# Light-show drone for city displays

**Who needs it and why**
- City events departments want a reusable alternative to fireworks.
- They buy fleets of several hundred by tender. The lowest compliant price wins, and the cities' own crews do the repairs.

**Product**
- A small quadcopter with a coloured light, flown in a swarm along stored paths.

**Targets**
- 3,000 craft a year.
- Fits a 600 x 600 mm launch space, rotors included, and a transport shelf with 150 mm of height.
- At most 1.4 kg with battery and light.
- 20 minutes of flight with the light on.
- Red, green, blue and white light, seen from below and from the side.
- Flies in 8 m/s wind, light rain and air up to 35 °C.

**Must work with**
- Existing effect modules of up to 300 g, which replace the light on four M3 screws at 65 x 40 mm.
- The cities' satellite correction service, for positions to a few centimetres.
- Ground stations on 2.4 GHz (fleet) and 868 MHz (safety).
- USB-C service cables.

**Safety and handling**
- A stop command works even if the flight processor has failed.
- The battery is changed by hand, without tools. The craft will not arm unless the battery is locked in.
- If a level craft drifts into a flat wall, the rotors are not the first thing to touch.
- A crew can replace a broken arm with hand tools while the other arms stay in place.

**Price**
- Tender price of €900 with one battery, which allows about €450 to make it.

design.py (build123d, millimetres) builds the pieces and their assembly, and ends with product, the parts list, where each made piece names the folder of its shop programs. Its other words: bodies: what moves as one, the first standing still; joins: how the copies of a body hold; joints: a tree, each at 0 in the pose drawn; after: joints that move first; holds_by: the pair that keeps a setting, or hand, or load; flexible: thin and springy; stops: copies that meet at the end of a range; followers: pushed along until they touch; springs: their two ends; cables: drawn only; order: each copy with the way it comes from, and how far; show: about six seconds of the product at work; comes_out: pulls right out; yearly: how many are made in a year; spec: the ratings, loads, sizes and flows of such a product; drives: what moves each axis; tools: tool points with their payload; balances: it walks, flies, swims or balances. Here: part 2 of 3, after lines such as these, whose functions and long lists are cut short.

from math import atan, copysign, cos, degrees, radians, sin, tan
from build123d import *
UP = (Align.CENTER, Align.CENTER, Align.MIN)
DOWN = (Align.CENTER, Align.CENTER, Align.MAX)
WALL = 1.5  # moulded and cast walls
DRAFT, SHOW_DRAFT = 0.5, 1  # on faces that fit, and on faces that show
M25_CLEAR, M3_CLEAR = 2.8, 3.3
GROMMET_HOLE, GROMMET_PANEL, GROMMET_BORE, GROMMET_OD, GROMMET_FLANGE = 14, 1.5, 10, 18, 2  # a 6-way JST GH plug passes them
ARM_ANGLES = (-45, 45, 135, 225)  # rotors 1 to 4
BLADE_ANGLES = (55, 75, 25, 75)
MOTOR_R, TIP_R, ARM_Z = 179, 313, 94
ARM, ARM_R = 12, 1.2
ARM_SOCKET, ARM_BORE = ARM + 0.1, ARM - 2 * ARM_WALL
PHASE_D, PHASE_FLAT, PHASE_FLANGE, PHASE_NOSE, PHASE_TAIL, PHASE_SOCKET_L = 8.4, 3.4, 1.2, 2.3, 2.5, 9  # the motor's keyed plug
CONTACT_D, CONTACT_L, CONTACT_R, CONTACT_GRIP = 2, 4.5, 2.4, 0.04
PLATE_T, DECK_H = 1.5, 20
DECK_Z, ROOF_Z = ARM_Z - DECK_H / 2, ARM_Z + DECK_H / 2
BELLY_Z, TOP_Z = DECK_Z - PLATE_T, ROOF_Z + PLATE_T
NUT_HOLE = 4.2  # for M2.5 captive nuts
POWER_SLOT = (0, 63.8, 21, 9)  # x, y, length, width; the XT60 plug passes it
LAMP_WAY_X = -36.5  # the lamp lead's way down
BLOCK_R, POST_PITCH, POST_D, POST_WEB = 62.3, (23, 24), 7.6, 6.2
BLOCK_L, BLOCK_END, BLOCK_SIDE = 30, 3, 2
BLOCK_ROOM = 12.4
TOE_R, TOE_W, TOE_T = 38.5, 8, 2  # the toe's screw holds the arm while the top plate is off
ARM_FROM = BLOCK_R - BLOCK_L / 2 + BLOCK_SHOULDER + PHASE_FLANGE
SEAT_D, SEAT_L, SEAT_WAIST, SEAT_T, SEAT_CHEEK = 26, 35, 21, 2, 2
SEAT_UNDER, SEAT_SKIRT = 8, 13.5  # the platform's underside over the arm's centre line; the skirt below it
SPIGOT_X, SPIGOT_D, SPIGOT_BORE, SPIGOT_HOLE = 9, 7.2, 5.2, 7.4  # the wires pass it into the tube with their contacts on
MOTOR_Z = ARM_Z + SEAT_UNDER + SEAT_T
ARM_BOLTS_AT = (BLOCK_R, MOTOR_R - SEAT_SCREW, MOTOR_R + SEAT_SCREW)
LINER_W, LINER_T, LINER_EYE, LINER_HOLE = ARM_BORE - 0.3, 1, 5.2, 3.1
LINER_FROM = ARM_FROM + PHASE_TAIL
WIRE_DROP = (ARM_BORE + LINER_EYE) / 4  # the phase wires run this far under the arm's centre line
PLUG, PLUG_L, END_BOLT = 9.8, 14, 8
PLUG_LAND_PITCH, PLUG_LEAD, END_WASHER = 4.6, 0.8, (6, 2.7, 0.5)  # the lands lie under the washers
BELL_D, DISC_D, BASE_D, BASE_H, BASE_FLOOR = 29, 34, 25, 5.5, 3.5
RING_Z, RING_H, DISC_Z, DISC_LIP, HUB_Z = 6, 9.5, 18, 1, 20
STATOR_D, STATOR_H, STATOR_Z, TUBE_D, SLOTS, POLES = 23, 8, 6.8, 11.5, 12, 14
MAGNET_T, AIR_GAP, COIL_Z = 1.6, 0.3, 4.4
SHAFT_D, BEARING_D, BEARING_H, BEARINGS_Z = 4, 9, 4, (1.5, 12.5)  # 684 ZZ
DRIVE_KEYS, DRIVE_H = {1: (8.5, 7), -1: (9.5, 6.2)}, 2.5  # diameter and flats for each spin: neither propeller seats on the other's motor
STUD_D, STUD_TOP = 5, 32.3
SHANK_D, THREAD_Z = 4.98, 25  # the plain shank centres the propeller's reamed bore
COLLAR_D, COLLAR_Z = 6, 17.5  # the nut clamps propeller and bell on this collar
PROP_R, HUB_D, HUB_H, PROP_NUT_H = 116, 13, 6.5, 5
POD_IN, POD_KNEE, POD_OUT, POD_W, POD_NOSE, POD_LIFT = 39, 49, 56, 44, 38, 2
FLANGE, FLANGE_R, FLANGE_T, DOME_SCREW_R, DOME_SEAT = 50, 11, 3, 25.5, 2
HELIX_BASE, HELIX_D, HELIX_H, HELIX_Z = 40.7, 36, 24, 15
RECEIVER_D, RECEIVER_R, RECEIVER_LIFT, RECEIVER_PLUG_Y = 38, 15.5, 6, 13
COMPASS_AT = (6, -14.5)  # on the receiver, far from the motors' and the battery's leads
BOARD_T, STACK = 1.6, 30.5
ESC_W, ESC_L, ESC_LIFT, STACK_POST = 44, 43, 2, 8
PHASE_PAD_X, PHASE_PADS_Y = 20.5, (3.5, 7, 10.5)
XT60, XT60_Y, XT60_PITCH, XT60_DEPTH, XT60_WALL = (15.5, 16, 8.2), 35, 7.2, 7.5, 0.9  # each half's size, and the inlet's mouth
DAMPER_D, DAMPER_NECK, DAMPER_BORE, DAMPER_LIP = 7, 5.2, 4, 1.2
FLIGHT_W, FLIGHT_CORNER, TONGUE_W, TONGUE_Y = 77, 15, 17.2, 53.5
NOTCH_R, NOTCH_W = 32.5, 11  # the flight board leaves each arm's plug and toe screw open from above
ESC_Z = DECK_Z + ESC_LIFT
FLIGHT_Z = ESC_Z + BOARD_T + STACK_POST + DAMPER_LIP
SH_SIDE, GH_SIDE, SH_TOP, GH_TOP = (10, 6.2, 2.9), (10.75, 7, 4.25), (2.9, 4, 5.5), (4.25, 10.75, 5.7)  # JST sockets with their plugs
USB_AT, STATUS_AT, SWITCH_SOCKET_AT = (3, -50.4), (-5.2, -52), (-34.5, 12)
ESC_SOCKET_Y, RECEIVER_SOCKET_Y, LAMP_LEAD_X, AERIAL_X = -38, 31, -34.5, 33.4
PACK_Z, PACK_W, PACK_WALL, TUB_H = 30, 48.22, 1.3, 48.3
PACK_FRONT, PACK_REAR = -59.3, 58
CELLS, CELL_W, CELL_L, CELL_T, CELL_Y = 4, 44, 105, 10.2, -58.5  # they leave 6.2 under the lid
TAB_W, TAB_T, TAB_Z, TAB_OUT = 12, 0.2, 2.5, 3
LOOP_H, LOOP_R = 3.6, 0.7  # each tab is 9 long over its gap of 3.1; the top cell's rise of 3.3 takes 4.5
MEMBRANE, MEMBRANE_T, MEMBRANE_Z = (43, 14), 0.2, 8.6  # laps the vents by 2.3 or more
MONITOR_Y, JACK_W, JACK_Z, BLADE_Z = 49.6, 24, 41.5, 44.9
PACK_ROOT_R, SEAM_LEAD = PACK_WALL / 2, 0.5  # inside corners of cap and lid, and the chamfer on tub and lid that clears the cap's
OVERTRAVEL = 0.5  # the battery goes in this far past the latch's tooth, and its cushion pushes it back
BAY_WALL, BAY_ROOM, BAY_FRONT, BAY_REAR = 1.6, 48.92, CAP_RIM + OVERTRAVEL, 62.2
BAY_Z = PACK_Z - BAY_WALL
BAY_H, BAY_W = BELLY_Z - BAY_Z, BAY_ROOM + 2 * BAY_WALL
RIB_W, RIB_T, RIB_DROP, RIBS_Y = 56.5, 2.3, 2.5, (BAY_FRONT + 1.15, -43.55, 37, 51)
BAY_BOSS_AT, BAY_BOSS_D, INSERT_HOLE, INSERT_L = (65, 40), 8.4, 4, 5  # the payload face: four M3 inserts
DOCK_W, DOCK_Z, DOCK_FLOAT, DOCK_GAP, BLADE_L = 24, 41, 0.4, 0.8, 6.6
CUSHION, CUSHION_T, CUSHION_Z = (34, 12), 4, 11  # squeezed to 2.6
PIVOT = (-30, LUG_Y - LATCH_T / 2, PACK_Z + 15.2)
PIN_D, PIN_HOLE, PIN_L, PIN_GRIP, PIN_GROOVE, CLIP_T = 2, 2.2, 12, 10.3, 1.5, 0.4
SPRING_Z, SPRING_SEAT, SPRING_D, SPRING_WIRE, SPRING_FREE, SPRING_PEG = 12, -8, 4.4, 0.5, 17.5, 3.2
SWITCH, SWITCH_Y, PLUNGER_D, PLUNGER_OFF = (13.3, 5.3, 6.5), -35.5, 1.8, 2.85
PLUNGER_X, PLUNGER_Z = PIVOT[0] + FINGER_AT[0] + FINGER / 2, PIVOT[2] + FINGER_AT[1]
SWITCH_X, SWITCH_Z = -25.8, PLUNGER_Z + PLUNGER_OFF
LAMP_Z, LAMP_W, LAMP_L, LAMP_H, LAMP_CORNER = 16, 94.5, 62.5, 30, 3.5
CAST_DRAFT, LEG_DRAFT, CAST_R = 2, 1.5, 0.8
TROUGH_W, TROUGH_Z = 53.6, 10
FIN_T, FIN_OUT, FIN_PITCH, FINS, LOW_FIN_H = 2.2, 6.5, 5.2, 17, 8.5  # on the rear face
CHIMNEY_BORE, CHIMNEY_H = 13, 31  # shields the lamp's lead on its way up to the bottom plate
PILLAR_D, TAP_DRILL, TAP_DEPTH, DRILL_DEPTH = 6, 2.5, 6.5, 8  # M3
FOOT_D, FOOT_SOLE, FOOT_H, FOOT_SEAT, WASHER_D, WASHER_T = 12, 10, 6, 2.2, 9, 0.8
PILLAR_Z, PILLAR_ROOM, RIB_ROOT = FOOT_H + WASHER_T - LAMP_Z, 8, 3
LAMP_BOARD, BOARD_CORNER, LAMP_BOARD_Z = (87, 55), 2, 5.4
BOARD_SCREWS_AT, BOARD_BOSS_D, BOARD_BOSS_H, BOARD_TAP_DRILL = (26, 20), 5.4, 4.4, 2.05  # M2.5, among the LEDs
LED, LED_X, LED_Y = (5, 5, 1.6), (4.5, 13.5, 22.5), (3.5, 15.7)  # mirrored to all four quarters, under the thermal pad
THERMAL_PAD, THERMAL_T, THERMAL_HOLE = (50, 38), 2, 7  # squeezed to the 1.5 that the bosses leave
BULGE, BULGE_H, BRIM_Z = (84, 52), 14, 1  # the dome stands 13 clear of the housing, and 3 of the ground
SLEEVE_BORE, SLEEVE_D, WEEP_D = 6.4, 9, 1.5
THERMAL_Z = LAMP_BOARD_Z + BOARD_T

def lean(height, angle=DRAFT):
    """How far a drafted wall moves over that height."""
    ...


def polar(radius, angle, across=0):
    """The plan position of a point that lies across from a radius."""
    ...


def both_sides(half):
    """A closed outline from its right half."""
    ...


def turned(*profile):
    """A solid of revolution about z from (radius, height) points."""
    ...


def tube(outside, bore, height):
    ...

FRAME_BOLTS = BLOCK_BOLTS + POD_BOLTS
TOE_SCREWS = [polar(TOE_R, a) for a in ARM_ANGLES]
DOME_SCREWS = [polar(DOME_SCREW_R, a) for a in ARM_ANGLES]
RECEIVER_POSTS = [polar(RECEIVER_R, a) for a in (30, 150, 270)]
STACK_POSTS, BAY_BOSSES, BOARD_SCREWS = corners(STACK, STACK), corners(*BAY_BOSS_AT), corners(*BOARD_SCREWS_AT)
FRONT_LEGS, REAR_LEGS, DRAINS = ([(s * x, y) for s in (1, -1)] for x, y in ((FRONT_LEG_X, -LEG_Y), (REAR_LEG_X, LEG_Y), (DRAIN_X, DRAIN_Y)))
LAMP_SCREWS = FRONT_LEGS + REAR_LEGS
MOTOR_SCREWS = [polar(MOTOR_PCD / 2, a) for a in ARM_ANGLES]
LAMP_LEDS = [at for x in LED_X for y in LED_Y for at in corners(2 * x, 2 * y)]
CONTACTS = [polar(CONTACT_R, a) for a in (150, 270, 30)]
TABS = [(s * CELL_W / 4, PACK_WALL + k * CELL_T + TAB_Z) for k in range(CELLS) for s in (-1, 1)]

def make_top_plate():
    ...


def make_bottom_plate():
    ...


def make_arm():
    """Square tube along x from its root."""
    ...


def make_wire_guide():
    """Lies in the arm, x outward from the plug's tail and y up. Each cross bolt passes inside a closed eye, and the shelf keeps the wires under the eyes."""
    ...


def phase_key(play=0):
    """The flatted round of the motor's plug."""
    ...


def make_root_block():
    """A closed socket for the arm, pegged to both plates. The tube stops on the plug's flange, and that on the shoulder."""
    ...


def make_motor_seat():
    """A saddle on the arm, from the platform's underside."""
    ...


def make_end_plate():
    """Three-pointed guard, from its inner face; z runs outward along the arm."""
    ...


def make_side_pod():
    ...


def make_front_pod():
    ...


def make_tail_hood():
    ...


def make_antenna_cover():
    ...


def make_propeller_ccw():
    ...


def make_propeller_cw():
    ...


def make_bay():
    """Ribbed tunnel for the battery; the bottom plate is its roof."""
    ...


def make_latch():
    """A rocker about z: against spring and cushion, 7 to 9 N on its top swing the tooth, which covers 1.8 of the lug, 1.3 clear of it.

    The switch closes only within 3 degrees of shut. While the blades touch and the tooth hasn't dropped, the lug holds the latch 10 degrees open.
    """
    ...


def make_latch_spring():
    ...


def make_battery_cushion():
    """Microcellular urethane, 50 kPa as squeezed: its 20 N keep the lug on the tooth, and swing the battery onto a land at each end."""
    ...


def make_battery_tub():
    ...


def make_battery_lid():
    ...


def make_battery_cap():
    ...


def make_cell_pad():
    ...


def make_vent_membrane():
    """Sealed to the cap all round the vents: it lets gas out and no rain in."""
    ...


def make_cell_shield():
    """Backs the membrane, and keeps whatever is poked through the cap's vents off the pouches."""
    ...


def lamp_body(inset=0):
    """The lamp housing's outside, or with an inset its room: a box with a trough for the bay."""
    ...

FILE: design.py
def chimney(wall=0):
    """The bore of the lamp lead's chimney, or with a wall its outside."""
    foot = CHIMNEY_BORE / 2 + wall
    with BuildPart() as cone:
        with Locations((LAMP_WAY_X, 0, LAMP_H - WALL)):
            Cone(foot, foot - lean(CHIMNEY_H + WALL, CAST_DRAFT), CHIMNEY_H + WALL, align=UP)
    return cone.part


def legs():
    """Pillars for the feet: the front ones hang from the trough's floor, the rear ones from the roof. Their ribs tie them to the walls, and seat the diffuser's brim."""
    with BuildPart() as pillars:
        for places, roof in ((FRONT_LEGS, TROUGH_Z - WALL), (REAR_LEGS, LAMP_H - WALL)):
            with BuildSketch(Plane.XY.offset(roof)):
                for x, y in places:
                    with Locations((x, y + copysign(PILLAR_D, y))):
                        Rectangle(RIB_ROOT, 2 * PILLAR_D)
                    if y > 0:
                        with Locations((x + copysign(PILLAR_D, x), y)):
                            Rectangle(2 * PILLAR_D, RIB_ROOT)
            extrude(amount=BRIM_Z - roof, taper=LEG_DRAFT)
        add(lamp_body(), mode=Mode.INTERSECT)
        for places, roof in ((FRONT_LEGS, TROUGH_Z - WALL), (REAR_LEGS, LAMP_H - WALL)):
            with Locations(*[(x, y, PILLAR_Z) for x, y in places]):
                Cone(PILLAR_D / 2, PILLAR_D / 2 + lean(roof - PILLAR_Z, LEG_DRAFT), roof - PILLAR_Z, align=UP)
    return pillars.part


def board_boss():
    """Passes through the trough's floor; its lower end sets the thermal pad's squeeze."""
    r, low, high = BOARD_BOSS_D / 2, TROUGH_Z - WALL, THERMAL_Z + BOARD_BOSS_H
    return turned((0, THERMAL_Z), (r - 0.2, THERMAL_Z), (r, low), (r, TROUGH_Z), (r - 0.2, high), (0, high))


def lamp_casting():
    """The lamp's heat sink, and the legs that the craft lands on. All four colours together, held to 0.4 A, warm it by some 16 K; the board dims them from 55 C."""
    places = [(k - (FINS - 1) / 2) * FIN_PITCH for k in range(FINS)]
    with BuildPart() as casting:
        add(lamp_body())
        for height, draft, low in ((LAMP_H - 1, SHOW_DRAFT, False), (LOW_FIN_H, 3, True)):  # the fins are low where the bay passes over them
            with BuildSketch():
                with Locations(*[(x, LAMP_L / 2 + FIN_OUT) for x in places if (abs(x) < RIB_W / 2) == low]):
                    RectangleRounded(FIN_T, FIN_OUT + 2 * WALL, 0.8, align=(Align.CENTER, Align.MAX))
            extrude(amount=height, taper=draft)
            fillet(casting.edges(Select.NEW).filter_by(lambda e: e.length > LOW_FIN_H - 1), CAST_R)
        add(chimney(WALL))
        add([lamp_body(WALL), chimney()], mode=Mode.SUBTRACT)
        add(legs())
        with Locations(*BOARD_SCREWS):
            add(board_boss())
        with Locations(*[(x, y, LAMP_H) for x, y in BAY_BOSSES]):
            Cylinder(M3_CLEAR / 2, WALL, align=DOWN, mode=Mode.SUBTRACT)
    return casting.part


def make_lamp_housing():
    point = DRILL_DEPTH + lean(TAP_DRILL / 2, 31)
    with BuildPart() as housing:
        add(lamp_casting())
        with Locations(*[(x, y, PILLAR_Z) for x, y in LAMP_SCREWS]):
            add(turned((0, 0), (3 / 2, 0), (3 / 2, TAP_DEPTH), (TAP_DRILL / 2, TAP_DEPTH), (TAP_DRILL / 2, DRILL_DEPTH), (0, point)), mode=Mode.SUBTRACT)
        with Locations(*[(x, y, THERMAL_Z) for x, y in BOARD_SCREWS]):
            Cylinder(2.5 / 2, BOARD_BOSS_H, align=UP, mode=Mode.SUBTRACT)
    return housing.part


def make_thermal_pad():
    """Very soft and tacky on both faces; it also insulates the lamp board's back from the housing. Four screws squeeze it by a quarter, with about 150 N."""
    with BuildPart() as pad:
        with BuildSketch():
            RectangleRounded(*THERMAL_PAD, BOARD_CORNER)
            with Locations(*BOARD_SCREWS):
                Circle(THERMAL_HOLE / 2, mode=Mode.SUBTRACT)
        extrude(amount=THERMAL_T)
    return pad.part


def make_lamp_board():
    """Its LED side is up here; it is fitted face down, turned over about x, and is cut away round the legs."""
    with BuildPart() as board:
        with BuildSketch() as outline:
            Rectangle(*LAMP_BOARD)
            with Locations(*[(x, PILLAR_ROOM / 2 - y) for x, y in FRONT_LEGS]):
                SlotCenterToCenter(PILLAR_ROOM, PILLAR_ROOM, rotation=90, mode=Mode.SUBTRACT)
            with Locations(*[(x + copysign(PILLAR_ROOM / 2, x), -PILLAR_ROOM / 2 - y) for x, y in REAR_LEGS]):
                RectangleRounded(2 * PILLAR_ROOM, 2 * PILLAR_ROOM, PILLAR_ROOM / 2, mode=Mode.SUBTRACT)
            fillet(outline.vertices().filter_by(lambda v: abs(v.X) > LAMP_BOARD[0] / 2 - 0.1 or abs(v.Y) > LAMP_BOARD[1] / 2 - 0.1), BOARD_CORNER)
            with Locations(*BOARD_SCREWS):
                Circle(M25_CLEAR / 2, mode=Mode.SUBTRACT)
        extrude(amount=BOARD_T)
    return board.part


def bulge(inset=0):
    """The diffuser's dome, or with an inset its room: half an ellipse across, with round ends."""
    radius, depth, straight = BULGE[1] / 2 - inset, BULGE_H - inset, BULGE[0] - BULGE[1]
    with BuildPart() as dome:
        for side in (-1, 1):
            end = Plane((side * straight / 2, 0, 0), x_dir=(0, -side, 0), z_dir=(-side, 0, 0))
            with BuildSketch(end):
                Ellipse(radius, depth)
                Rectangle(radius, depth, align=(Align.MIN, Align.MAX), mode=Mode.INTERSECT)
            revolve(axis=Axis(end.origin, (0, 0, 1)), revolution_arc=180)
        with BuildSketch(Plane.YZ):
            Ellipse(radius, depth)
            Rectangle(2 * radius, depth, align=(Align.CENTER, Align.MAX), mode=Mode.INTERSECT)
        extrude(amount=straight / 2, both=True)
    return dome.part


def sleeve(d):
    """Round a leg, from the brim down to the foot's washer."""
    length = BRIM_Z - PILLAR_Z
    return turned((0, -length), (d / 2, -length), (d / 2 + lean(length, LEG_DRAFT), 0), (0, 0))


def make_diffuser():
    """From its brim's upper face. The feet's washers hold its sleeves up against the legs' ribs; it carries no landing load."""
    with BuildPart() as diffuser:
        with BuildSketch():
            RectangleRounded(LAMP_W - 2 * WALL - 1, LAMP_L - 2 * WALL - 1, LAMP_CORNER - WALL)  # the gap round it drains the lamp
        extrude(amount=-WALL, taper=SHOW_DRAFT)
        add(bulge())
        fillet(diffuser.edges(Select.NEW).filter_by(lambda e: e.center().Z < -WALL / 2), WALL / 2)
        with Locations(*LAMP_SCREWS):
            add(sleeve(SLEEVE_D))
        fillet(diffuser.edges(Select.NEW).filter_by(lambda e: e.center().Z < -WALL / 2), WALL / 2)
        with Locations(*LAMP_SCREWS):
            add(sleeve(SLEEVE_BORE), mode=Mode.SUBTRACT)
        add(bulge(WALL), mode=Mode.SUBTRACT)
        Cylinder(WEEP_D / 2, BULGE_H + 1, align=DOWN, mode=Mode.SUBTRACT)
    return diffuser.part


FLIGHT_OUTLINE = both_sides([(TONGUE_W / 2, -TONGUE_Y), (TONGUE_W / 2, -FLIGHT_W / 2), (FLIGHT_W / 2 - FLIGHT_CORNER, -FLIGHT_W / 2), (FLIGHT_W / 2, FLIGHT_CORNER - FLIGHT_W / 2),
                             (FLIGHT_W / 2, FLIGHT_W / 2 - FLIGHT_CORNER), (FLIGHT_W / 2 - FLIGHT_CORNER, FLIGHT_W / 2)])


def flight_outline():
    with BuildSketch() as outline:
        Polygon(*FLIGHT_OUTLINE, align=None)
        with PolarLocations(NOTCH_R, 4, ARM_ANGLES[0]):
            Rectangle(FLIGHT_W / 2, NOTCH_W, align=(Align.MIN, Align.CENTER), mode=Mode.SUBTRACT)
        fillet(outline.vertices(), 1)
    return outline.sketch


def make_flight_board():
    with BuildPart() as board:
        extrude(flight_outline(), BOARD_T)
        with Locations(*STACK_POSTS):  # 30.5 mm board stack, on dampers
            Cylinder(DAMPER_NECK / 2, BOARD_T, align=UP, mode=Mode.SUBTRACT)
    return board.part


# ---------------------------------------------------------------- the bought motor

def make_motor_base():
    seat, (low, high) = BEARING_D / 2, BEARINGS_Z
    with BuildPart() as base:
        add(turned((seat, 0), (BASE_D / 2, 0), (BELL_D / 2 - 0.3, BASE_FLOOR), (BELL_D / 2 - 0.3, BASE_H), (BELL_D / 2 - 1.5, BASE_H), (BELL_D / 2 - 2, BASE_FLOOR),
                   (TUBE_D / 2, BASE_FLOOR), (TUBE_D / 2, high + BEARING_H), (seat, high + BEARING_H), (seat, high), (seat - 0.6, high), (seat - 0.6, low + BEARING_H), (seat, low + BEARING_H)))
        with Locations(*MOTOR_SCREWS):
            Cylinder(3 / 2, BASE_FLOOR, align=UP, mode=Mode.SUBTRACT)
        with PolarLocations(SPIGOT_X, 4):  # for air, and the leads
            Cylinder(2.7, BASE_FLOOR, align=UP, mode=Mode.SUBTRACT)
    return base.part


def make_motor_stator():
    with BuildPart() as stator:
        with BuildSketch():
            Circle(STATOR_D / 2)
            Circle(STATOR_D / 2 - 0.9, mode=Mode.SUBTRACT)
            with PolarLocations(STATOR_D / 2, SLOTS, 180 / SLOTS):
                Rectangle(3, 1.4, mode=Mode.SUBTRACT)
            with PolarLocations(STATOR_D / 2 - 2.8, SLOTS):
                Rectangle(4.6, 1.8)
            Circle(TUBE_D / 2 + 1.3)
            Circle(TUBE_D / 2, mode=Mode.SUBTRACT)
        extrude(amount=STATOR_H)
    return stator.part


def make_motor_windings():
    with BuildPart() as coil:
        with BuildSketch(Plane.YZ.offset(TUBE_D / 2 + 1.5)):
            with Locations((0, STATOR_Z + STATOR_H / 2)):
                RectangleRounded(3.7, STATOR_H + 3.2, 1.5)
                Rectangle(1.8, STATOR_H, mode=Mode.SUBTRACT)
        extrude(amount=3.1)
    with BuildPart() as windings:
        with PolarLocations(0, SLOTS):
            add(coil.part)
        with Locations((0, 0, COIL_Z)):  # the phase connections
            add(tube(20, 15, 1.2))
    return windings.part


def make_motor_magnet():
    inner = STATOR_D / 2 + AIR_GAP
    with BuildPart() as magnet:
        with BuildSketch(Plane.XZ):
            with Locations((inner, 0)):
                Rectangle(MAGNET_T, STATOR_H, align=(Align.MIN, Align.MIN))
        revolve(axis=Axis.Z, revolution_arc=0.8 * 360 / POLES)
    return magnet.part


def make_motor_ring():
    return tube(BELL_D, STATOR_D + 2 * (AIR_GAP + MAGNET_T), RING_H)


def make_motor_cap(spin):
    rim, (key_d, key_flats) = RING_Z + RING_H, DRIVE_KEYS[spin]
    with BuildPart() as cap:
        add(turned((SHANK_D / 2, COLLAR_Z), (4, COLLAR_Z), (4.5, DISC_Z), (BELL_D / 2 - 1.6, DISC_Z), (BELL_D / 2 - 1.6, rim), (BELL_D / 2, rim), (BELL_D / 2, DISC_Z - DISC_LIP),
                   (DISC_D / 2, DISC_Z - DISC_LIP), (DISC_D / 2, DISC_Z + 0.8), (HUB_D / 2, HUB_Z), (SHANK_D / 2, HUB_Z)))
        with Locations((0, 0, rim + 0.6)), PolarLocations(BELL_D / 2, 10):  # the slots notch the disc's edge, and pump air through the windings
            Box(DISC_D - BELL_D + 1, 6.5, DISC_Z - rim - 0.6, align=UP, mode=Mode.SUBTRACT)
        with BuildSketch(Plane.XY.offset(HUB_Z)):
            Circle(key_d / 2)
            Rectangle(HUB_D, key_flats, mode=Mode.INTERSECT)
            Circle(SHANK_D / 2, mode=Mode.SUBTRACT)
        extrude(amount=DRIVE_H)
    return cap.part


def make_motor_shaft():
    r, bearing = SHAFT_D / 2, BEARINGS_Z[1] + BEARING_H
    return turned((0, 0.1), (r, 0.1), (r, 0.65), (1.6, 0.65), (1.6, 1.3), (r, 1.3), (r, bearing), (2.7, bearing), (COLLAR_D / 2, COLLAR_Z),
                  (SHANK_D / 2, COLLAR_Z), (SHANK_D / 2, THREAD_Z), (STUD_D / 2, THREAD_Z), (STUD_D / 2, STUD_TOP - 0.5), (STUD_D / 2 - 0.5, STUD_TOP), (0, STUD_TOP))


def make_motor_clip():
    with BuildPart() as clip:
        add(tube(7, 3.2, 0.6))
        Box(4, 2.6, 2, align=(Align.MIN, Align.CENTER, Align.CENTER), mode=Mode.SUBTRACT)
    return clip.part


# ---------------------------------------------------------------- other bought parts

def make_button_screw(d, length):
    """ISO 7380."""
    head, height, key = {2.5: (4.7, 1.4, 1.5), 3: (5.7, 1.65, 2)}[d]
    with BuildPart() as screw:
        with BuildSketch(Plane.XZ):
            with BuildLine():
                Polyline((0.2 * head, height), (0, height), (0, -length), (0.38 * d, -length), (d / 2, 0.12 * d - length), (d / 2, 0), (head / 2, 0), (head / 2, 0.15 * height))
                RadiusArc((head / 2, 0.15 * height), (0.2 * head, height), -0.55 * head)
            make_face()
        revolve(axis=Axis.Z)
        with BuildSketch(Plane.XY.offset(height)):
            RegularPolygon(key / 2, 6, major_radius=False)
        extrude(amount=-0.65 * height, mode=Mode.SUBTRACT)
    return screw.part


def make_standoff(d, length, flats):
    with BuildPart() as standoff:
        Cylinder(0.59 * flats, length, align=UP)
        chamfer(standoff.edges().filter_by(GeomType.CIRCLE), 0.08 * flats)
        with BuildSketch():
            RegularPolygon(flats / 2, 6, major_radius=False, rotation=30)
        extrude(amount=length, mode=Mode.INTERSECT)
        Cylinder(d / 2, length, align=UP, mode=Mode.SUBTRACT)
    return standoff.part


def make_lock_nut():
    with BuildPart() as nut:
        with BuildSketch():
            RegularPolygon(5 / 2, 6, major_radius=False)
            Circle(2.5 / 2, mode=Mode.SUBTRACT)
        extrude(amount=2)
        add(turned((1.25, 2), (2.35, 2), (2, 2.75), (1.25, 2.75)))
    return nut.part


def make_captive_nut():
    return turned((1.25, -0.9), (NUT_HOLE / 2, -0.9), (NUT_HOLE / 2, 0), (3.15, 0), (3.15, 1.5), (1.25, 1.5))


def make_propeller_nut():
    with BuildPart() as nut:
        add(turned((STUD_D / 2, 0), (6.3, 0), (6.3, PROP_NUT_H - 1), (5.3, PROP_NUT_H), (STUD_D / 2, PROP_NUT_H)))
        with Locations((0, 0, PROP_NUT_H)), GridLocations(0, 14, 1, 2):  # flats for a 10 mm spanner
            Box(HUB_D, 4, 2.5, align=DOWN, mode=Mode.SUBTRACT)
    return nut.part


def make_latch_pin():
    """From under its head."""
    r, groove = PIN_D / 2, PIN_GRIP + CLIP_T + 0.04
    return turned((0, -1), (1.75, -1), (1.75, 0), (r, 0), (r, PIN_GRIP), (PIN_GROOVE / 2, PIN_GRIP), (PIN_GROOVE / 2, groove), (r, groove), (r, PIN_L - 0.3), (r - 0.3, PIN_L), (0, PIN_L))


def make_latch_clip():
    """DIN 6799."""
    with BuildPart() as clip:
        add(tube(4, PIN_GROOVE, CLIP_T))
        Box(2, 1.28, 2, align=(Align.MIN, Align.CENTER, Align.CENTER), mode=Mode.SUBTRACT)
    return clip.part


def make_foot_plate():
    """The steel washer that is moulded into a foot, from the foot's top."""
    return turned((M3_CLEAR / 2, -FOOT_SEAT), (4.2, -FOOT_SEAT), (4.2, 1 - FOOT_SEAT), (M3_CLEAR / 2, 1 - FOOT_SEAT))


def make_foot():
    with BuildPart() as foot:
        Cone(FOOT_SOLE / 2, FOOT_D / 2, FOOT_H, align=DOWN)
        fillet(foot.edges().group_by(Axis.Z)[0], 0.8)
        Cylinder(M3_CLEAR / 2, FOOT_H, align=DOWN, mode=Mode.SUBTRACT)
        with Locations((0, 0, -FOOT_SEAT)):  # for the screw's head
            Cylinder(3.4, FOOT_H, align=DOWN, mode=Mode.SUBTRACT)
        add(make_foot_plate(), mode=Mode.SUBTRACT)
    return foot.part


def make_damper():
    lip, neck, bore, top = DAMPER_D / 2, DAMPER_NECK / 2, DAMPER_BORE / 2, BOARD_T + DAMPER_LIP
    return turned((bore, -DAMPER_LIP), (lip, -DAMPER_LIP), (lip, 0), (neck, 0), (neck, BOARD_T), (lip, BOARD_T), (lip, top), (bore, top))


def make_grommet():
    """From the panel's upper face."""
    with BuildPart() as grommet:
        with Locations((0, 0, GROMMET_FLANGE / 2), (0, 0, -GROMMET_PANEL - GROMMET_FLANGE / 2)):
            Cylinder(GROMMET_OD / 2, GROMMET_FLANGE)
        fillet(grommet.edges(), 0.4 * GROMMET_FLANGE)
        Cylinder(GROMMET_HOLE / 2, GROMMET_PANEL, align=DOWN)
        Cylinder(GROMMET_BORE / 2, GROMMET_OD, mode=Mode.SUBTRACT)
        fillet(grommet.edges().filter_by(GeomType.CIRCLE).filter_by(lambda e: abs(e.radius - GROMMET_BORE / 2) < 0.01), 0.2 * GROMMET_FLANGE)
    return grommet.part


def make_phase_plug():
    """From the tube's end, z into the tube. The motor's three crimped contacts click into it once they are through the arm."""
    with BuildPart() as plug:
        add(turned((0, -PHASE_FLANGE), (ARM / 2 - 0.1, -PHASE_FLANGE), (ARM / 2 - 0.1, 0), (PLUG / 2, 0), (PLUG / 2, PHASE_TAIL - 0.6), (PLUG / 2 - 0.6, PHASE_TAIL), (0, PHASE_TAIL)))
        with BuildSketch(Plane.XY.offset(-PHASE_FLANGE)):
            add(phase_key())
        extrude(amount=-PHASE_NOSE)
        chamfer(plug.edges().group_by(Axis.Z)[0], 0.4)
        with Locations(*[(x, y, -PHASE_FLANGE - PHASE_NOSE) for x, y in CONTACTS]):
            Cylinder(CONTACT_D / 2, CONTACT_L, align=DOWN)
        chamfer(plug.edges().group_by(Axis.Z)[0], 0.5)
    return plug.part


def make_phase_socket():
    """From its mouth. However it is turned, the phases keep their order and the motor its spin."""
    with BuildPart() as socket:
        extrude(phase_key(), -PHASE_SOCKET_L)
        with Locations(*CONTACTS):
            Cylinder((CONTACT_D - CONTACT_GRIP) / 2, CONTACT_L + 0.5, align=DOWN, mode=Mode.SUBTRACT)
    return socket.part


def xt60(start, length, wall=0):
    """A length of the XT60's keyed section, less a wall, along y from the inlet's mouth."""
    width, _, height = XT60
    with BuildPart() as body:
        with BuildSketch(Plane.XZ.offset(-XT60_Y - start)) as section:
            with Locations((0, BOARD_T + height / 2)):
                Rectangle(width - 2 * wall, height - 2 * wall)
            chamfer(section.vertices().group_by(Axis.X)[0], 2.5 - wall / 2)
        extrude(amount=-length)
    return body.part


def make_power_plug():
    """In the speed controller's coordinates."""
    with BuildPart() as plug:
        add(xt60(0, XT60[1] - XT60_DEPTH))
        add(xt60(-XT60_DEPTH, XT60_DEPTH, XT60_WALL - CONTACT_GRIP / 2))
    return plug.part


def make_speed_controller():
    with BuildPart() as esc:
        with BuildSketch():
            RectangleRounded(ESC_W, ESC_L, 3)
            with Locations(*STACK_POSTS):
                Circle(3.2 / 2, mode=Mode.SUBTRACT)
        extrude(amount=BOARD_T)
        with Locations((0, 0, BOARD_T / 2)), GridLocations(30, 3.7, 2, 6):  # 24 transistors, on both faces
            Box(3.3, 3.3, BOARD_T + 2)
        with Locations((0, 0, BOARD_T)):
            with GridLocations(20, 2.2, 2, 10):  # ceramic capacitors
                Box(3.2, 1.6, 1.6, align=UP)
            with GridLocations(8, 10, 2, 2):  # a controller for each motor
                Box(5, 5, 0.9, align=UP)
            with Locations((0, 13)):  # shunt
                Box(6.3, 3.2, 0.8, align=UP)
            with Locations((0, 2.5 - ESC_L / 2)):  # signal socket, JST SH 8-way
                Box(10, 5, 2.9, align=UP)
            with Locations((8, 2.5 - ESC_L / 2)):  # fuse for the supply in that socket
                Box(1.6, 3.2, 0.8, align=UP)
        with Locations((13, ESC_L / 2 - 0.5, BOARD_T + 1.5)):  # bulk capacitor
            Cylinder(4, 14, rotation=(-90, 0, 0), align=UP)
        add(xt60(-XT60[1], XT60[1]))
        add(xt60(-XT60_DEPTH, XT60_DEPTH, XT60_WALL), mode=Mode.SUBTRACT)
    return esc.part


def make_receiver():
    with BuildPart() as receiver:
        with BuildSketch():
            Circle(RECEIVER_D / 2)
            with Locations(*RECEIVER_POSTS):
                Circle(M25_CLEAR / 2, mode=Mode.SUBTRACT)
        extrude(amount=BOARD_T)
        with Locations((0, 0, BOARD_T)):
            Box(17, 22, 2.4, align=UP)  # shield can
            with Locations((0, RECEIVER_R)):
                Cylinder(1.3, 2.4, align=UP)  # U.FL socket
            with Locations(COMPASS_AT):
                Box(2, 2, 0.7, align=UP)
        with Locations((0, RECEIVER_PLUG_Y, 0)):
            Box(*GH_SIDE, align=DOWN)  # JST GH 6-way
    return receiver.part


def make_helix():
    """Four strips wind a quarter turn up a thin former, on the amplifier's board."""
    with BuildPart() as helix:
        Cylinder(HELIX_BASE / 2, BOARD_T, align=DOWN)
        with Locations((0, 0, -BOARD_T)):
            Box(14, 14, 2, align=DOWN)
        with BuildSketch(mode=Mode.PRIVATE) as former:
            Circle(HELIX_D / 2 - 0.3)
            with PolarLocations(HELIX_D / 2 - 0.4, 4):
                Rectangle(0.7, 3)
            Circle(HELIX_D / 2 - 0.9, mode=Mode.SUBTRACT)
        add(Solid.extrude_linear_with_rotation(former.face(), (0, 0, 0), (0, 0, HELIX_H), 90))
    return helix.part


def make_cell():
    """Along y from its foot. Each tab is folded in a loop, which rolls as the stack swells; it passes through the monitor board, and is soldered on its far face."""
    middle, end, crown = (CELL_L + MONITOR_Y - CELL_Y) / 2, MONITOR_Y + BOARD_T + TAB_OUT - CELL_Y, TAB_Z + LOOP_H - LOOP_R
    near, far = middle - LOOP_R, middle + LOOP_R
    with BuildPart() as tab:
        with BuildSketch(Plane.YZ):
            with BuildLine():
                FilletPolyline((CELL_L, TAB_Z), (near, TAB_Z), (near, crown), radius=LOOP_R)
                ThreePointArc((near, crown), (middle, crown + LOOP_R), (far, crown))
                FilletPolyline((far, crown), (far, TAB_Z), (end, TAB_Z), radius=LOOP_R)
            trace(line_width=TAB_T)
        extrude(amount=TAB_W / 2, both=True)
    with BuildPart() as cell:
        Box(CELL_W, CELL_L, CELL_T, align=(Align.CENTER, Align.MIN, Align.MIN))
        fillet(cell.edges().filter_by(Axis.Y), 1.5)
        with Locations(*[(x, 0, 0) for x, _ in TABS[:2]]):
            add(tab.part)
    return cell.part


def blades(play=0):
    """Four power and two signal blades along -y, pointed to find their slots; with play, the slots and their flared mouths."""
    with BuildPart() as row:
        with GridLocations(3.2, 0, 6, 1):
            Box(0.8 + play, BLADE_L + 2 * play, 4 + play, align=(Align.CENTER, Align.MAX, Align.CENTER))
        if play:
            with BuildSketch(Plane.XZ):
                with GridLocations(3.2, 0, 6, 1):
                    Rectangle(2.8, 6)
            extrude(amount=1.7, taper=30)
        else:
            chamfer(row.edges().group_by(Axis.Y)[0].filter_by(Axis.X), 0.8)
    return row.part

def make_battery_monitor():
    """Stands across the tub behind the cells, in the battery's coordinates."""
    front = (Align.CENTER, Align.MIN, Align.MIN)
    with BuildPart() as monitor:
        with Locations((0, MONITOR_Y, PACK_WALL)):
            Box(CELL_W, BOARD_T, TUB_H - PACK_WALL - PACK_ROOT_R, align=front)
        with Locations(*[(x, MONITOR_Y, z) for x, z in TABS]):  # plated slots
            Box(TAB_W + 0.4, 2 * BOARD_T, TAB_T + 0.2, mode=Mode.SUBTRACT)
        with Locations(Plane.XZ.offset(-MONITOR_Y - BOARD_T / 2)), Locations((0, 15)), GridLocations(0, 6.5, 1, 4):  # protection transistors, on both faces
            Box(6, 5, BOARD_T + 2)
        with Locations((0, MONITOR_Y + BOARD_T, JACK_Z)):
            Box(JACK_W, PACK_REAR - MONITOR_Y - BOARD_T, TUB_H - JACK_Z, align=front)
            Box(JACK_W + 5, PACK_REAR - PACK_WALL - MONITOR_Y - BOARD_T - 0.1, TUB_H - JACK_Z, align=front)
        with Locations((0, PACK_REAR + DOCK_GAP - OVERTRAVEL, BLADE_Z)):
            add(blades(0.1), mode=Mode.SUBTRACT)
    return monitor.part


def make_battery_plug():
    """Grooved to slide down the bay's notch, where it floats; in the bay's coordinates."""
    front, face, height = (Align.CENTER, Align.MIN, Align.MIN), PACK_REAR + DOCK_GAP, BAY_H - DOCK_Z - DOCK_FLOAT
    with BuildPart() as plug:
        with Locations((0, face, DOCK_Z)):
            Box(DOCK_W + 6, BAY_REAR - BAY_WALL - face - 0.2, height, align=front)
            Box(DOCK_W, 8, height, align=front)
        with Locations((0, BAY_REAR + 0.1, DOCK_Z)):
            Box(DOCK_W + 6, 6.5, height, align=front)
        with Locations((0, face, PACK_Z - BAY_Z + BLADE_Z)):
            add(blades())
        with BuildSketch(Plane.XY.offset(DOCK_Z + height)):  # its wire cover lines the plate's slot
            with Locations(POWER_SLOT[:2]):
                RectangleRounded(POWER_SLOT[2] - 1.4, POWER_SLOT[3] - 1.4, 2)
        extrude(amount=PLATE_T + DOCK_FLOAT + 0.5)
    return plug.part


def make_switch_case():
    """From its foot; the plunger points up, and the leads leave its +x end."""
    with BuildPart() as case:
        Box(*SWITCH, align=UP)
        chamfer(case.edges().filter_by(Axis.Z), 0.3)
        with Locations((-PLUNGER_OFF, 0, SWITCH[2])):
            Cylinder(PLUNGER_D / 2 + 0.05, 4, align=DOWN, mode=Mode.SUBTRACT)
    return case.part


def make_switch_plunger():
    """From its tip."""
    with BuildPart() as plunger:
        Cylinder(PLUNGER_D / 2, 4, align=DOWN)
        fillet(plunger.edges().group_by(Axis.Z)[-1], 0.5)
    return plunger.part


def make_usb_socket():
    """USB-C receptacle; its mouth faces -y."""
    with BuildPart() as socket:
        with BuildSketch(Plane.XZ):
            with Locations((0, 1.6)):
                RectangleRounded(8.94, 3.2, 1.2)
        extrude(amount=3.65, both=True)
        with BuildSketch(Plane.XZ.offset(3.65)):
            with Locations((0, 1.6)):
                RectangleRounded(8.34, 2.56, 1)
                Rectangle(6.7, 0.7, mode=Mode.SUBTRACT)
        extrude(amount=-6.2, mode=Mode.SUBTRACT)
    return socket.part


def make_socket(width, depth, height):
    """A keyed board socket with its lead's plug in it."""
    with BuildPart() as socket:
        Box(width, depth, height, align=UP)
        with Locations((0, 0, height)):
            Box(width / 3, depth / 2, 0.4, align=DOWN, mode=Mode.SUBTRACT)
    return socket.part


def make_block(width, depth, height):
    with BuildPart() as block:
        Box(width, depth, height, align=UP)
    return block.part


# ---------------------------------------------------------------- assembly

ARMS = [Rot(0, 0, a) * Pos(0, 0, ARM_Z) for a in ARM_ANGLES]
MOTORS = [arm * Pos(MOTOR_R, 0, MOTOR_Z - ARM_Z) for arm in ARMS]
BELLS = [Pos(*polar(MOTOR_R, a), MOTOR_Z) * Rot(0, 0, b) for a, b in zip(ARM_ANGLES, BLADE_ANGLES)]
FLIP, PACK, LAMP, BAY = Rot(180, 0, 0), Pos(0, 0, PACK_Z), Pos(0, 0, LAMP_Z), Pos(0, 0, BAY_Z)
BLOCK_FACE = BLOCK_ROOM / 2 + BLOCK_SIDE - lean(DECK_H / 2 - 2.4)
SEAT_FACE = ARM_SOCKET / 2 + SEAT_CHEEK - lean(SEAT_UNDER - 2.4)
BOLT_HEADS, BOLT_NUTS = ([Pos(r, s * face, 0) * Rot(-90 * s, 0, 0) for r, face in zip(ARM_BOLTS_AT, (BLOCK_FACE, SEAT_FACE, SEAT_FACE))] for s in (1, -1))
PHASE_MOUTH = ARM_FROM - PHASE_FLANGE - PHASE_NOSE
FEET = [Pos(x, y, FOOT_H) for x, y in LAMP_SCREWS]
FLIGHT_TOP, RECEIVER_Z = FLIGHT_Z + BOARD_T, TOP_Z + RECEIVER_LIFT
AERIAL_Z, AERIAL = 5, (26, 0.3, 12)  # foil aerials inside the side pods
AERIAL_Y = POD_OUT - WALL - lean(AERIAL_Z, SHOW_DRAFT) - AERIAL[1] / 2
SWITCH_AT = Plane((SWITCH_X, SWITCH_Y, SWITCH_Z), x_dir=(0, 0, 1), z_dir=(-1, 0, 0)).location
CUSHION_AT = BAY * Pos(0, BAY_REAR - BAY_WALL - lean(BAY_H - CUSHION_Z), CUSHION_Z) * Rot(90 - DRAFT, 0, 0)
END_FACE = ARM / 2 + END_WASHER[2]
PIN_HEAD = Pos(PIVOT[0], BAY_FRONT + lean(BELLY_Z - PIVOT[2] - PIN_D), PIVOT[2]) * Rot(-90, 0, 0)

if __name__ == "__main__":
    arm, block, seat, end_plate, side_pod = make_arm(), make_root_block(), make_motor_seat(), make_end_plate(), make_side_pod()
    wire_guide, end_washer = make_wire_guide(), tube(*END_WASHER)
    ccw, cw, prop_nut = make_propeller_ccw(), make_propeller_cw(), make_propeller_nut()
    base, stator, windings, magnet = make_motor_base(), make_motor_stator(), make_motor_windings(), make_motor_magnet()
    ring, cap, cap_cw, shaft, clip = make_motor_ring(), make_motor_cap(1), make_motor_cap(-1), make_motor_shaft(), make_motor_clip()
    inner, outer, shim = tube(5.6, SHAFT_D, BEARING_H), tube(BEARING_D, 5.7, BEARING_H), tube(5.6, SHAFT_D, 0.2)
    m25 = {length: make_button_screw(2.5, length) for length in (4, 5, 6, 18, 20, 25)}
    m3 = {length: make_button_screw(3, length) for length in (5, 6, 8)}
    captive, lock_nut, phase_plug, phase_socket = make_captive_nut(), make_lock_nut(), make_phase_plug(), make_phase_socket()
    foot, foot_plate, washer = make_foot(), make_foot_plate(), tube(WASHER_D, 3.2, WASHER_T)
    grommet, damper, damper_sleeve = make_grommet(), make_damper(), tube(DAMPER_BORE, 3.2, BOARD_T + 2 * DAMPER_LIP)
    insert = turned((1.5, 0), (1.5, -INSERT_L), (INSERT_HOLE / 2, -INSERT_L), (INSERT_HOLE / 2, 0))
    spacer, post, receiver_post = tube(6, 3.2, ESC_LIFT), make_standoff(3, STACK_POST, 5.5), make_standoff(2.5, RECEIVER_LIFT, 5)
    cell, aerial, lamp_socket, coax_socket, lamp_led = make_cell(), make_block(*AERIAL), make_socket(*GH_TOP), make_block(3, 3, 2.4), make_block(*LED)

    assembly = Compound(children=[
        Pos(0, 0, BELLY_Z) * make_bottom_plate(),  # Bottom plate-1
        Pos(0, 0, ROOF_Z) * make_top_plate(),  # Top plate-1
        *[Pos(x, y, TOP_Z) * m25[25] for x, y in FRAME_BOLTS],  # Frame bolt
        *[Pos(x, y, BELLY_Z) * FLIP * captive for x, y in FRAME_BOLTS + TOE_SCREWS],  # Captive nut
        *[Pos(x, y, ROOF_Z) * FLIP * captive for x, y in DOME_SCREWS],  # Captive nut
        *[at * Pos(ARM_FROM, 0, 0) * arm for at in ARMS],  # Arm
        *[at * Pos(LINER_FROM, LINER_W / 2, 0) * Rot(90, 0, 0) * wire_guide for at in ARMS],  # Wire guide
        *[at * Pos(ARM_FROM, 0, 0) * Plane.YZ.location * phase_plug for at in ARMS],  # Phase plug
        *[at * Pos(PHASE_MOUTH, 0, 0) * Plane.YZ.location * phase_socket for at in ARMS],  # Phase socket
        *[Pos(*at) * grommet for at in ((LAMP_WAY_X, 0, DECK_Z), (0, 0, TOP_Z))],  # Grommet
        *[at * head * m25[20] for at in ARMS for head in BOLT_HEADS],  # Arm bolt
        *[at * nut * lock_nut for at in ARMS for nut in BOLT_NUTS],  # Arm nut
        *[Pos(x, y, DECK_Z + TOE_T) * m25[5] for x, y in TOE_SCREWS],  # Toe screw
        *[at * Pos(BLOCK_R, 0, -DECK_H / 2) * block for at in ARMS],  # Root block
        *[at * Pos(MOTOR_R, 0, SEAT_UNDER) * seat for at in ARMS],  # Motor seat
        *[at * Pos(TIP_R, 0, 0) * Plane.YZ.location * end_plate for at in ARMS],  # End plate
        *[at * Pos(TIP_R - END_BOLT, s * ARM / 2, 0) * Rot(-90 * s, 0, 0) * end_washer for at in ARMS for s in (1, -1)],  # End washer
        *[at * Pos(TIP_R - END_BOLT, END_FACE, 0) * Rot(-90, 0, 0) * m25[18] for at in ARMS],  # End bolt
        *[at * Pos(TIP_R - END_BOLT, -END_FACE, 0) * Rot(90, 0, 0) * lock_nut for at in ARMS],  # End nut
        *[at * Pos(x, y, -SEAT_T) * FLIP * m3[5] for at in MOTORS for x, y in MOTOR_SCREWS],  # Motor screw
        *[at * base for at in MOTORS],  # Motor base
        *[at * Pos(0, 0, STATOR_Z) * stator for at in MOTORS],  # Motor stator
        *[at * windings for at in MOTORS],  # Motor windings
        *[at * Pos(0, 0, z) * outer for at in MOTORS for z in BEARINGS_Z],  # Motor bearing outer ring
        *[at * Pos(0, 0, z) * inner for at in BELLS for z in BEARINGS_Z],  # Motor bearing inner ring
        *[at * shaft for at in BELLS],  # Motor shaft
        *[at * Pos(0, 0, BEARINGS_Z[0] - 0.2) * shim for at in BELLS],  # Motor shim
        *[at * Pos(0, 0, BEARINGS_Z[0] - 0.8) * clip for at in BELLS],  # Motor clip
        *[at * cap for at in BELLS[::2]],  # Motor bell cap
        *[at * cap_cw for at in BELLS[1::2]],  # Motor bell cap CW
        *[at * Pos(0, 0, RING_Z) * ring for at in BELLS],  # Motor flux ring
        *[at * Pos(0, 0, STATOR_Z) * Rot(0, 0, 360 * k / POLES) * magnet for at in BELLS for k in range(POLES)],  # Motor magnet
        *[at * Pos(0, 0, HUB_Z) * ccw for at in BELLS[::2]],  # Propeller CCW
        *[at * Pos(0, 0, HUB_Z) * cw for at in BELLS[1::2]],  # Propeller CW
        *[at * Pos(0, 0, HUB_Z + HUB_H) * prop_nut for at in BELLS],  # Propeller nut
        *[Pos(0, 0, DECK_Z) * Rot(0, 0, a) * side_pod for a in (-90, 90)],  # Side pod
        Pos(0, 0, DECK_Z) * Rot(0, 0, 180) * make_front_pod(),  # Front pod-1
        Pos(0, 0, DECK_Z) * make_tail_hood(),  # Tail hood-1
        *[Rot(0, 0, a) * Pos(0, AERIAL_Y, DECK_Z + AERIAL_Z) * Rot(SHOW_DRAFT, 0, 0) * aerial for a in (-90, 90)],  # Foil aerial
        Pos(0, 0, TOP_Z) * make_antenna_cover(),  # Antenna cover-1
        *[Pos(x, y, TOP_Z + DOME_SEAT) * m25[5] for x, y in DOME_SCREWS],  # Antenna screw
        Pos(0, 0, TOP_Z + HELIX_Z) * make_helix(),  # Helix-1
        Pos(0, 0, RECEIVER_Z) * make_receiver(),  # Receiver-1
        *[Pos(x, y, TOP_Z) * receiver_post for x, y in RECEIVER_POSTS],  # Receiver post
        *[Pos(x, y, ROOF_Z) * FLIP * m25[4] for x, y in RECEIVER_POSTS],  # Receiver screw
        *[Pos(x, y, RECEIVER_Z + BOARD_T) * m25[4] for x, y in RECEIVER_POSTS],  # Receiver screw
        *[Pos(x, y, DECK_Z) * spacer for x, y in STACK_POSTS],  # Stack spacer
        Pos(0, 0, ESC_Z) * make_speed_controller(),  # Speed controller-1
        Pos(0, 0, ESC_Z) * make_power_plug(),  # Power plug-1
        *[Pos(x, y, ESC_Z + BOARD_T) * post for x, y in STACK_POSTS],  # Stack post
        *[Pos(x, y, BELLY_Z) * FLIP * m3[8] for x, y in STACK_POSTS],  # Stack screw
        *[Pos(x, y, FLIGHT_TOP + DAMPER_LIP) * m3[8] for x, y in STACK_POSTS],  # Stack screw
        *[Pos(x, y, FLIGHT_Z) * damper for x, y in STACK_POSTS],  # Board damper
        *[Pos(x, y, FLIGHT_Z - DAMPER_LIP) * damper_sleeve for x, y in STACK_POSTS],  # Damper sleeve
        Pos(0, 0, FLIGHT_Z) * make_flight_board(),  # Flight board-1
        Pos(*USB_AT, FLIGHT_TOP) * make_usb_socket(),  # USB socket-1
        Pos(*STATUS_AT, FLIGHT_TOP) * make_block(3.4, 2, 2.6),  # Status LED-1
        Pos(0, ESC_SOCKET_Y, FLIGHT_Z) * FLIP * make_socket(*SH_SIDE),  # Controller socket-1
        Pos(0, RECEIVER_SOCKET_Y, FLIGHT_TOP) * make_socket(*GH_SIDE),  # Receiver socket-1
        *[Pos(s * AERIAL_X, 0, FLIGHT_TOP) * coax_socket for s in (1, -1)],  # Aerial socket
        Pos(LAMP_LEAD_X, 0, FLIGHT_Z) * FLIP * lamp_socket,  # Lamp socket-1
        LAMP * Pos(LAMP_LEAD_X, 0, THERMAL_Z) * lamp_socket,  # Lamp socket-2
        Pos(*SWITCH_SOCKET_AT, FLIGHT_Z) * FLIP * make_socket(*SH_TOP),  # Switch socket-1
        BAY * make_bay(),  # Bay-1
        *[Pos(x, y, BELLY_Z) * insert for x, y in BAY_BOSSES],  # Insert
        *[Pos(x, y, LAMP_Z + LAMP_H) * FLIP * insert for x, y in BAY_BOSSES],  # Insert
        *[Pos(x, y, DECK_Z) * m3[6] for x, y in BAY_BOSSES],  # Bay screw
        *[Pos(x, y, LAMP_Z + LAMP_H - WALL) * FLIP * m3[6] for x, y in BAY_BOSSES],  # Bay screw
        BAY * make_battery_plug(),  # Battery plug-1
        Pos(*PIVOT) * Rot(90, 0, 0) * make_latch(),  # Latch-1
        PIN_HEAD * make_latch_pin(),  # Latch pin-1
        PIN_HEAD * Pos(0, 0, PIN_GRIP) * make_latch_clip(),  # Latch clip-1
        Pos(*PIVOT) * Pos(SPRING_SEAT, 0, SPRING_Z) * Rot(0, 90, 0) * make_latch_spring(),  # Latch spring-1
        SWITCH_AT * make_switch_case(),  # Latch switch-1
        SWITCH_AT * Pos(-PLUNGER_OFF, 0, SWITCH_X - PLUNGER_X) * make_switch_plunger(),  # Latch switch plunger-1
        CUSHION_AT * make_battery_cushion(),  # Battery cushion-1
        PACK * make_battery_tub(),  # Battery tub-1
        PACK * Pos(0, 0, TUB_H) * make_battery_lid(),  # Battery lid-1
        PACK * make_battery_cap(),  # Battery cap-1
        PACK * Pos(0, PACK_FRONT, MEMBRANE_Z) * Rot(-90, 0, 0) * make_vent_membrane(),  # Vent membrane-1
        *[PACK * Pos(0, CELL_Y, PACK_WALL + k * CELL_T) * cell for k in range(CELLS)],  # Cell
        PACK * Pos(0, CELL_Y + CELL_L / 2, PACK_WALL + CELLS * CELL_T) * make_cell_pad(),  # Cell pad-1
        PACK * Pos(0, CELL_Y, PACK_WALL + CELLS * CELL_T / 2) * Rot(90, 0, 0) * make_cell_shield(),  # Cell shield-1
        PACK * make_battery_monitor(),  # Battery monitor-1
        LAMP * make_lamp_housing(),  # Lamp housing-1
        LAMP * Pos(0, 0, THERMAL_Z) * make_thermal_pad(),  # Thermal pad-1
        LAMP * Pos(0, 0, THERMAL_Z) * FLIP * make_lamp_board(),  # Lamp board-1
        *[LAMP * Pos(x, y, LAMP_BOARD_Z) * FLIP * lamp_led for x, y in LAMP_LEDS],  # Lamp LED
        *[LAMP * Pos(x, y, LAMP_BOARD_Z) * FLIP * m25[6] for x, y in BOARD_SCREWS],  # Board screw
        LAMP * Pos(0, 0, BRIM_Z) * make_diffuser(),  # Diffuser-1
        *[at * washer for at in FEET],  # Foot washer
        *[at * foot for at in FEET],  # Foot
        *[at * foot_plate for at in FEET],  # Foot plate
        *[at * Pos(0, 0, -FOOT_SEAT) * FLIP * m3[8] for at in FEET],  # Lamp screw
    ])


# ---------------------------------------------------------------- product

def made(folder, material, finish):
    return {"folder": folder, "material": material, "finish": finish}


def bought(name, material, finish, grams, *threads):
    return {"bought": name, "material": material, "finish": finish, "grams": grams, **({"threads": list(threads)} if threads else {})}


def thread(d, start, end, at=(0, 0), male=False):
    return {"male": male, "d": d, "pitch": {2.5: 0.45, 3: 0.5, 5: 0.8}[d], "from": [*at, start], "to": [*at, end]}


def copies(name, first, last=None):
    return [f"{name}-{k}" for k in range(first, (last or first) + 1)]


def of_arm(name, k, each=1):
    """The copies of a piece that belong to arm k, counted from 0."""
    return copies(name, k * each + 1, (k + 1) * each)


def put(names, way=None, travel=30, **more):
    return {"put": [names] if isinstance(names, str) else names, **({"from": list(way), "travel": travel} if way else {}), **more}


def bell_parts(k):
    return [BELL_CAPS[k], *(c for name, each in (("shaft", 1), ("bearing inner ring", 2), ("shim", 1), ("clip", 1), ("flux ring", 1), ("magnet", POLES)) for c in of_arm(f"Motor {name}", k, each))]


def base_parts(k):
    return [c for name, each in (("base", 1), ("stator", 1), ("windings", 1), ("bearing outer ring", 2)) for c in of_arm(f"Motor {name}", k, each)]


def arm_steps(k):
    """The guide goes in with a cord under its shelf, and the cord draws the motor's wires through. Each of the four cross bolts takes 0.25 N m."""
    a, (head_washer, nut_washer) = ARM_ANGLES[k], of_arm("End washer", k, 2)
    out, inward, left, right = (*polar(1, a), 0), (*polar(-1, a), 0), (*polar(0, a, 1), 0), (*polar(0, a, -1), 0)
    return [{"group": f"drive {k + 1}", "steps": [put(of_arm("Motor seat", k)), put(base_parts(k) + bell_parts(k), ABOVE), put(of_arm("Motor screw", k, 4), BELOW)]},
            {"group": f"arm {k + 1}", "steps": [put(of_arm("Arm", k)), put(of_arm("Wire guide", k), inward, 160), put(f"@drive {k + 1}", ABOVE),
                                                put(of_arm("Phase plug", k), inward, 15), put(of_arm("Root block", k), inward, 45),
                                                put(of_arm("Arm bolt", k, 3), left), put(of_arm("Arm nut", k, 3), right),
                                                put(of_arm("End plate", k), out), put(head_washer, left), put(of_arm("End bolt", k), left), put(nut_washer, right), put(of_arm("End nut", k), right)]},
            put(f"@arm {k + 1}", ABOVE), put(of_arm("Toe screw", k), ABOVE), put(of_arm("Phase socket", k), path=[[*polar(-CONTACT_L - 0.5, a), 0], [0, 0, 30]])]


def lead(d, finish, *way):
    return {"d": d, "finish": finish, "through": [["frame", list(at), list(heading)] for at, heading in way]}


def cores(pitch, colours):
    """The place across a plug and the finish of each core of its lead."""
    colours = colours.split()
    return [((k - (len(colours) - 1) / 2) * pitch, f"{colour} silicone") for k, colour in enumerate(colours)]


def loom(d, across, colours, *way):
    """Cores that keep their places about one way; across gives each one's offset at its start."""
    wires = []
    for start, colour in zip(across, colours.split()):
        aside, last, points = Vector(start), Vector(way[0][1]), []
        for at, heading in way:
            axis = last.cross(Vector(heading))
            if axis.length > 0.01:
                aside = aside.rotate(Axis((0, 0, 0), axis), last.get_angle(Vector(heading)))
            last = Vector(heading)
            points.append((Vector(at) + aside, heading))
        wires.append(lead(d, f"{colour} silicone", *points))
    return wires


def phase_wires(a):
    """From the windings down the seat's spigot, along the tube under the guide's shelf to the plug, and from its socket to the controller's pads."""
    sx, sy = (1 if v > 0 else -1 for v in polar(1, a))
    inward, bend, low = (*polar(-1, a), 0), 5.5, ARM_Z - WIRE_DROP
    wires = []
    for k, ((across, up), pad) in enumerate(zip(CONTACTS[::sx * sy], PHASE_PADS_Y)):
        drop = MOTOR_R + SPIGOT_X + (-1 if k == 1 else 0.5)
        wires.append(lead(1.7, "black silicone", ((*polar(drop, a, across / 2), MOTOR_Z + COIL_Z), BELOW), ((*polar(drop, a, across / 2), low + bend), BELOW),
                          ((*polar(drop - bend, a, across), low), inward), ((*polar(BLOCK_R, a, across), low), inward), ((*polar(ARM_FROM + PHASE_TAIL, a, across), ARM_Z + up), inward)))
        wires.append(lead(1.7, "black silicone", ((*polar(PHASE_MOUTH - PHASE_SOCKET_L, a, across), ARM_Z + up), inward),
                          ((sx * PHASE_PAD_X, sy * pad, ESC_Z + BOARD_T + 0.85), (0.3 * (k - 2) * sx, -0.8 * sy, -0.4))))
    return wires


def power_lead(x, colour):
    """From the battery plug's wire cover to the XT60 plug."""
    z = ESC_Z + BOARD_T + XT60[2] / 2
    return lead(3.5, colour, ((x, POWER_SLOT[1], DECK_Z + 0.5), (0, -0.35, 0.94)), ((x, POWER_SLOT[1] - 10.5, z), FRONT), ((x, XT60_Y + XT60[1] - XT60_DEPTH, z), FRONT))


def controller_core(x, colour):
    """Runs out under the flight board's tongue and back, so that the board lifts far enough to be unplugged."""
    low, high, turn = ESC_Z + BOARD_T + SH_SIDE[2] / 2, FLIGHT_Z - SH_SIDE[2] / 2, ESC_SOCKET_Y - 7
    return lead(0.8, colour, ((x, -ESC_L / 2, low), FRONT), ((x, turn, low), FRONT), ((x, turn - (high - low) / 2, (low + high) / 2), ABOVE),
                ((x, turn, high), REAR), ((x, ESC_SOCKET_Y - SH_SIDE[1] / 2, high), REAR))


def receiver_lead():
    """A flat loop over the flight board, 55 longer than its way, lets it be plugged into the receiver above the closed frame."""
    low, high, bend = ROOF_Z - GROMMET_FLANGE - 0.8, RECEIVER_Z - 2, 3.2
    return loom(0.9, [(k - 2.5, 0, 0) for k in range(6)], "red white white yellow green black",
                ((0, RECEIVER_SOCKET_Y - GH_SIDE[1] / 2, low), FRONT), ((0, 15, low), FRONT), ((-8, 7, low), LEFT), ((-20, 7, low), LEFT), ((-28, -1, low), FRONT),
                ((-20, -9, low), RIGHT), ((-5.8, -9, low), RIGHT), ((0, -bend, low), REAR), ((0, 0, low + bend), ABOVE), ((0, 0, high - bend), ABOVE),
                ((0, bend, high), REAR), ((0, RECEIVER_PLUG_Y - GH_SIDE[1] / 2, high), REAR))


def lamp_lead():
    """Down through grommet and chimney. A coil in the housing lets the lamp board hang 70 below the rim to be plugged."""
    top, plug, bend = LAMP_Z + LAMP_H, LAMP_Z + THERMAL_Z + GH_TOP[2], 4.5
    outer, inner, end = LAMP_WAY_X - 6, LAMP_WAY_X + 4, 10
    return loom(0.9, [(*polar(0.95, 60 * k), 0) for k in range(6)], "red red white white black black",
                ((LAMP_LEAD_X, 0, FLIGHT_Z - GH_TOP[2]), BELOW), ((LAMP_WAY_X, 0, BELLY_Z), BELOW), ((outer + 2, 0, top), BELOW), ((outer + 1, -bend, top - bend), FRONT),
                ((outer, -end, top - 5), FRONT), ((outer + 5, -end - 5, top - 5.5), RIGHT), ((inner, -end, top - 6), REAR), ((inner, end, top - 7.5), REAR),
                ((outer + 5, end + 5, top - 8), LEFT), ((outer, end, top - 8.5), FRONT), ((outer, -end, top - 10), FRONT), (((outer + LAMP_LEAD_X) / 2, -end - 4, top - 10.5), RIGHT),
                ((LAMP_LEAD_X, -end, plug + bend), REAR), ((LAMP_LEAD_X, -bend, plug + bend), REAR), ((LAMP_LEAD_X, 0, plug), BELOW))


def switch_lead():
    """From the latch switch up the bay's side, round its boss, over the chimney and through the grommet."""
    x, top, level, bend = SWITCH_X - SWITCH[2] + 1.2, SWITCH_Z + SWITCH[0] / 2, LAMP_Z + LAMP_H + CHIMNEY_H + 0.6, 3
    out, (plug_x, plug_y), low = LAMP_WAY_X - 2.6, SWITCH_SOCKET_AT, DECK_Z + GROMMET_FLANGE + 1.5
    return loom(0.8, [(-0.45, 0, 0), (0.45, 0, 0)], "yellow black",
                ((x, SWITCH_Y, top), ABOVE), ((x, SWITCH_Y, level - 8), ABOVE), (((x + out) / 2, SWITCH_Y + 3, level - 2), (-0.6, 0.6, 0.5)), ((out, -BAY_BOSS_AT[1] / 2 - 4, level), REAR),
                ((out, -2 - bend, level), REAR), ((out, -2, level + bend), ABOVE), ((out, -2, low - bend), ABOVE), ((out, 1, low), REAR),
                ((plug_x, plug_y - bend, low), REAR), ((plug_x, plug_y, FLIGHT_Z - SH_TOP[2]), ABOVE))


def helix_lead():
    """A loop over the receiver, which lets the antenna cover lift off."""
    r, z = RECEIVER_R - 1.5, TOP_Z + HELIX_Z - BOARD_T - 1
    return lead(1.1, "grey plastic", ((-1.3, RECEIVER_R, RECEIVER_Z + BOARD_T + 2), LEFT), ((-r, 0, z - 1), FRONT), ((0, -r, z - 1), RIGHT), ((r - 1, -5, z), REAR), ((7, 1, z), LEFT))


def aerial_lead(side):
    """A loop in the side pod, which lets the pod lift out."""
    x, high, low, out = side * (AERIAL_Y - 4.5), FLIGHT_TOP + 1.5, DECK_Z + AERIAL_Z + 1, (side, 0, 0)
    return lead(1.1, "grey plastic", ((side * (AERIAL_X + 1.5), 0, high), out), ((x - side * 7, 0, high), out), ((x, 7, high), REAR), ((x, 12, (high + low) / 2), BELOW),
                ((x, 7, low), FRONT), ((x, 0, low), FRONT), ((side * (AERIAL_Y - 0.6), -9, low + 2), (0.6 * side, -0.8, 0)))


ABOVE, BELOW, FRONT, REAR, LEFT, RIGHT = (0, 0, 1), (0, 0, -1), (0, -1, 0), (0, 1, 0), (-1, 0, 0), (1, 0, 0)
ROTORS = [f"rotor {k + 1}" for k in range(4)]
PROPELLERS = ["Propeller CCW-1", "Propeller CW-1", "Propeller CCW-2", "Propeller CW-2"]
BELL_CAPS = ["Motor bell cap-1", "Motor bell cap CW-1", "Motor bell cap-2", "Motor bell cap CW-2"]
BATTERY = ["Battery tub-1", "Battery lid-1", "Battery cap-1", "Cell pad-1", "Cell shield-1", "Vent membrane-1", "Battery monitor-1", *copies("Cell", 1, CELLS)]
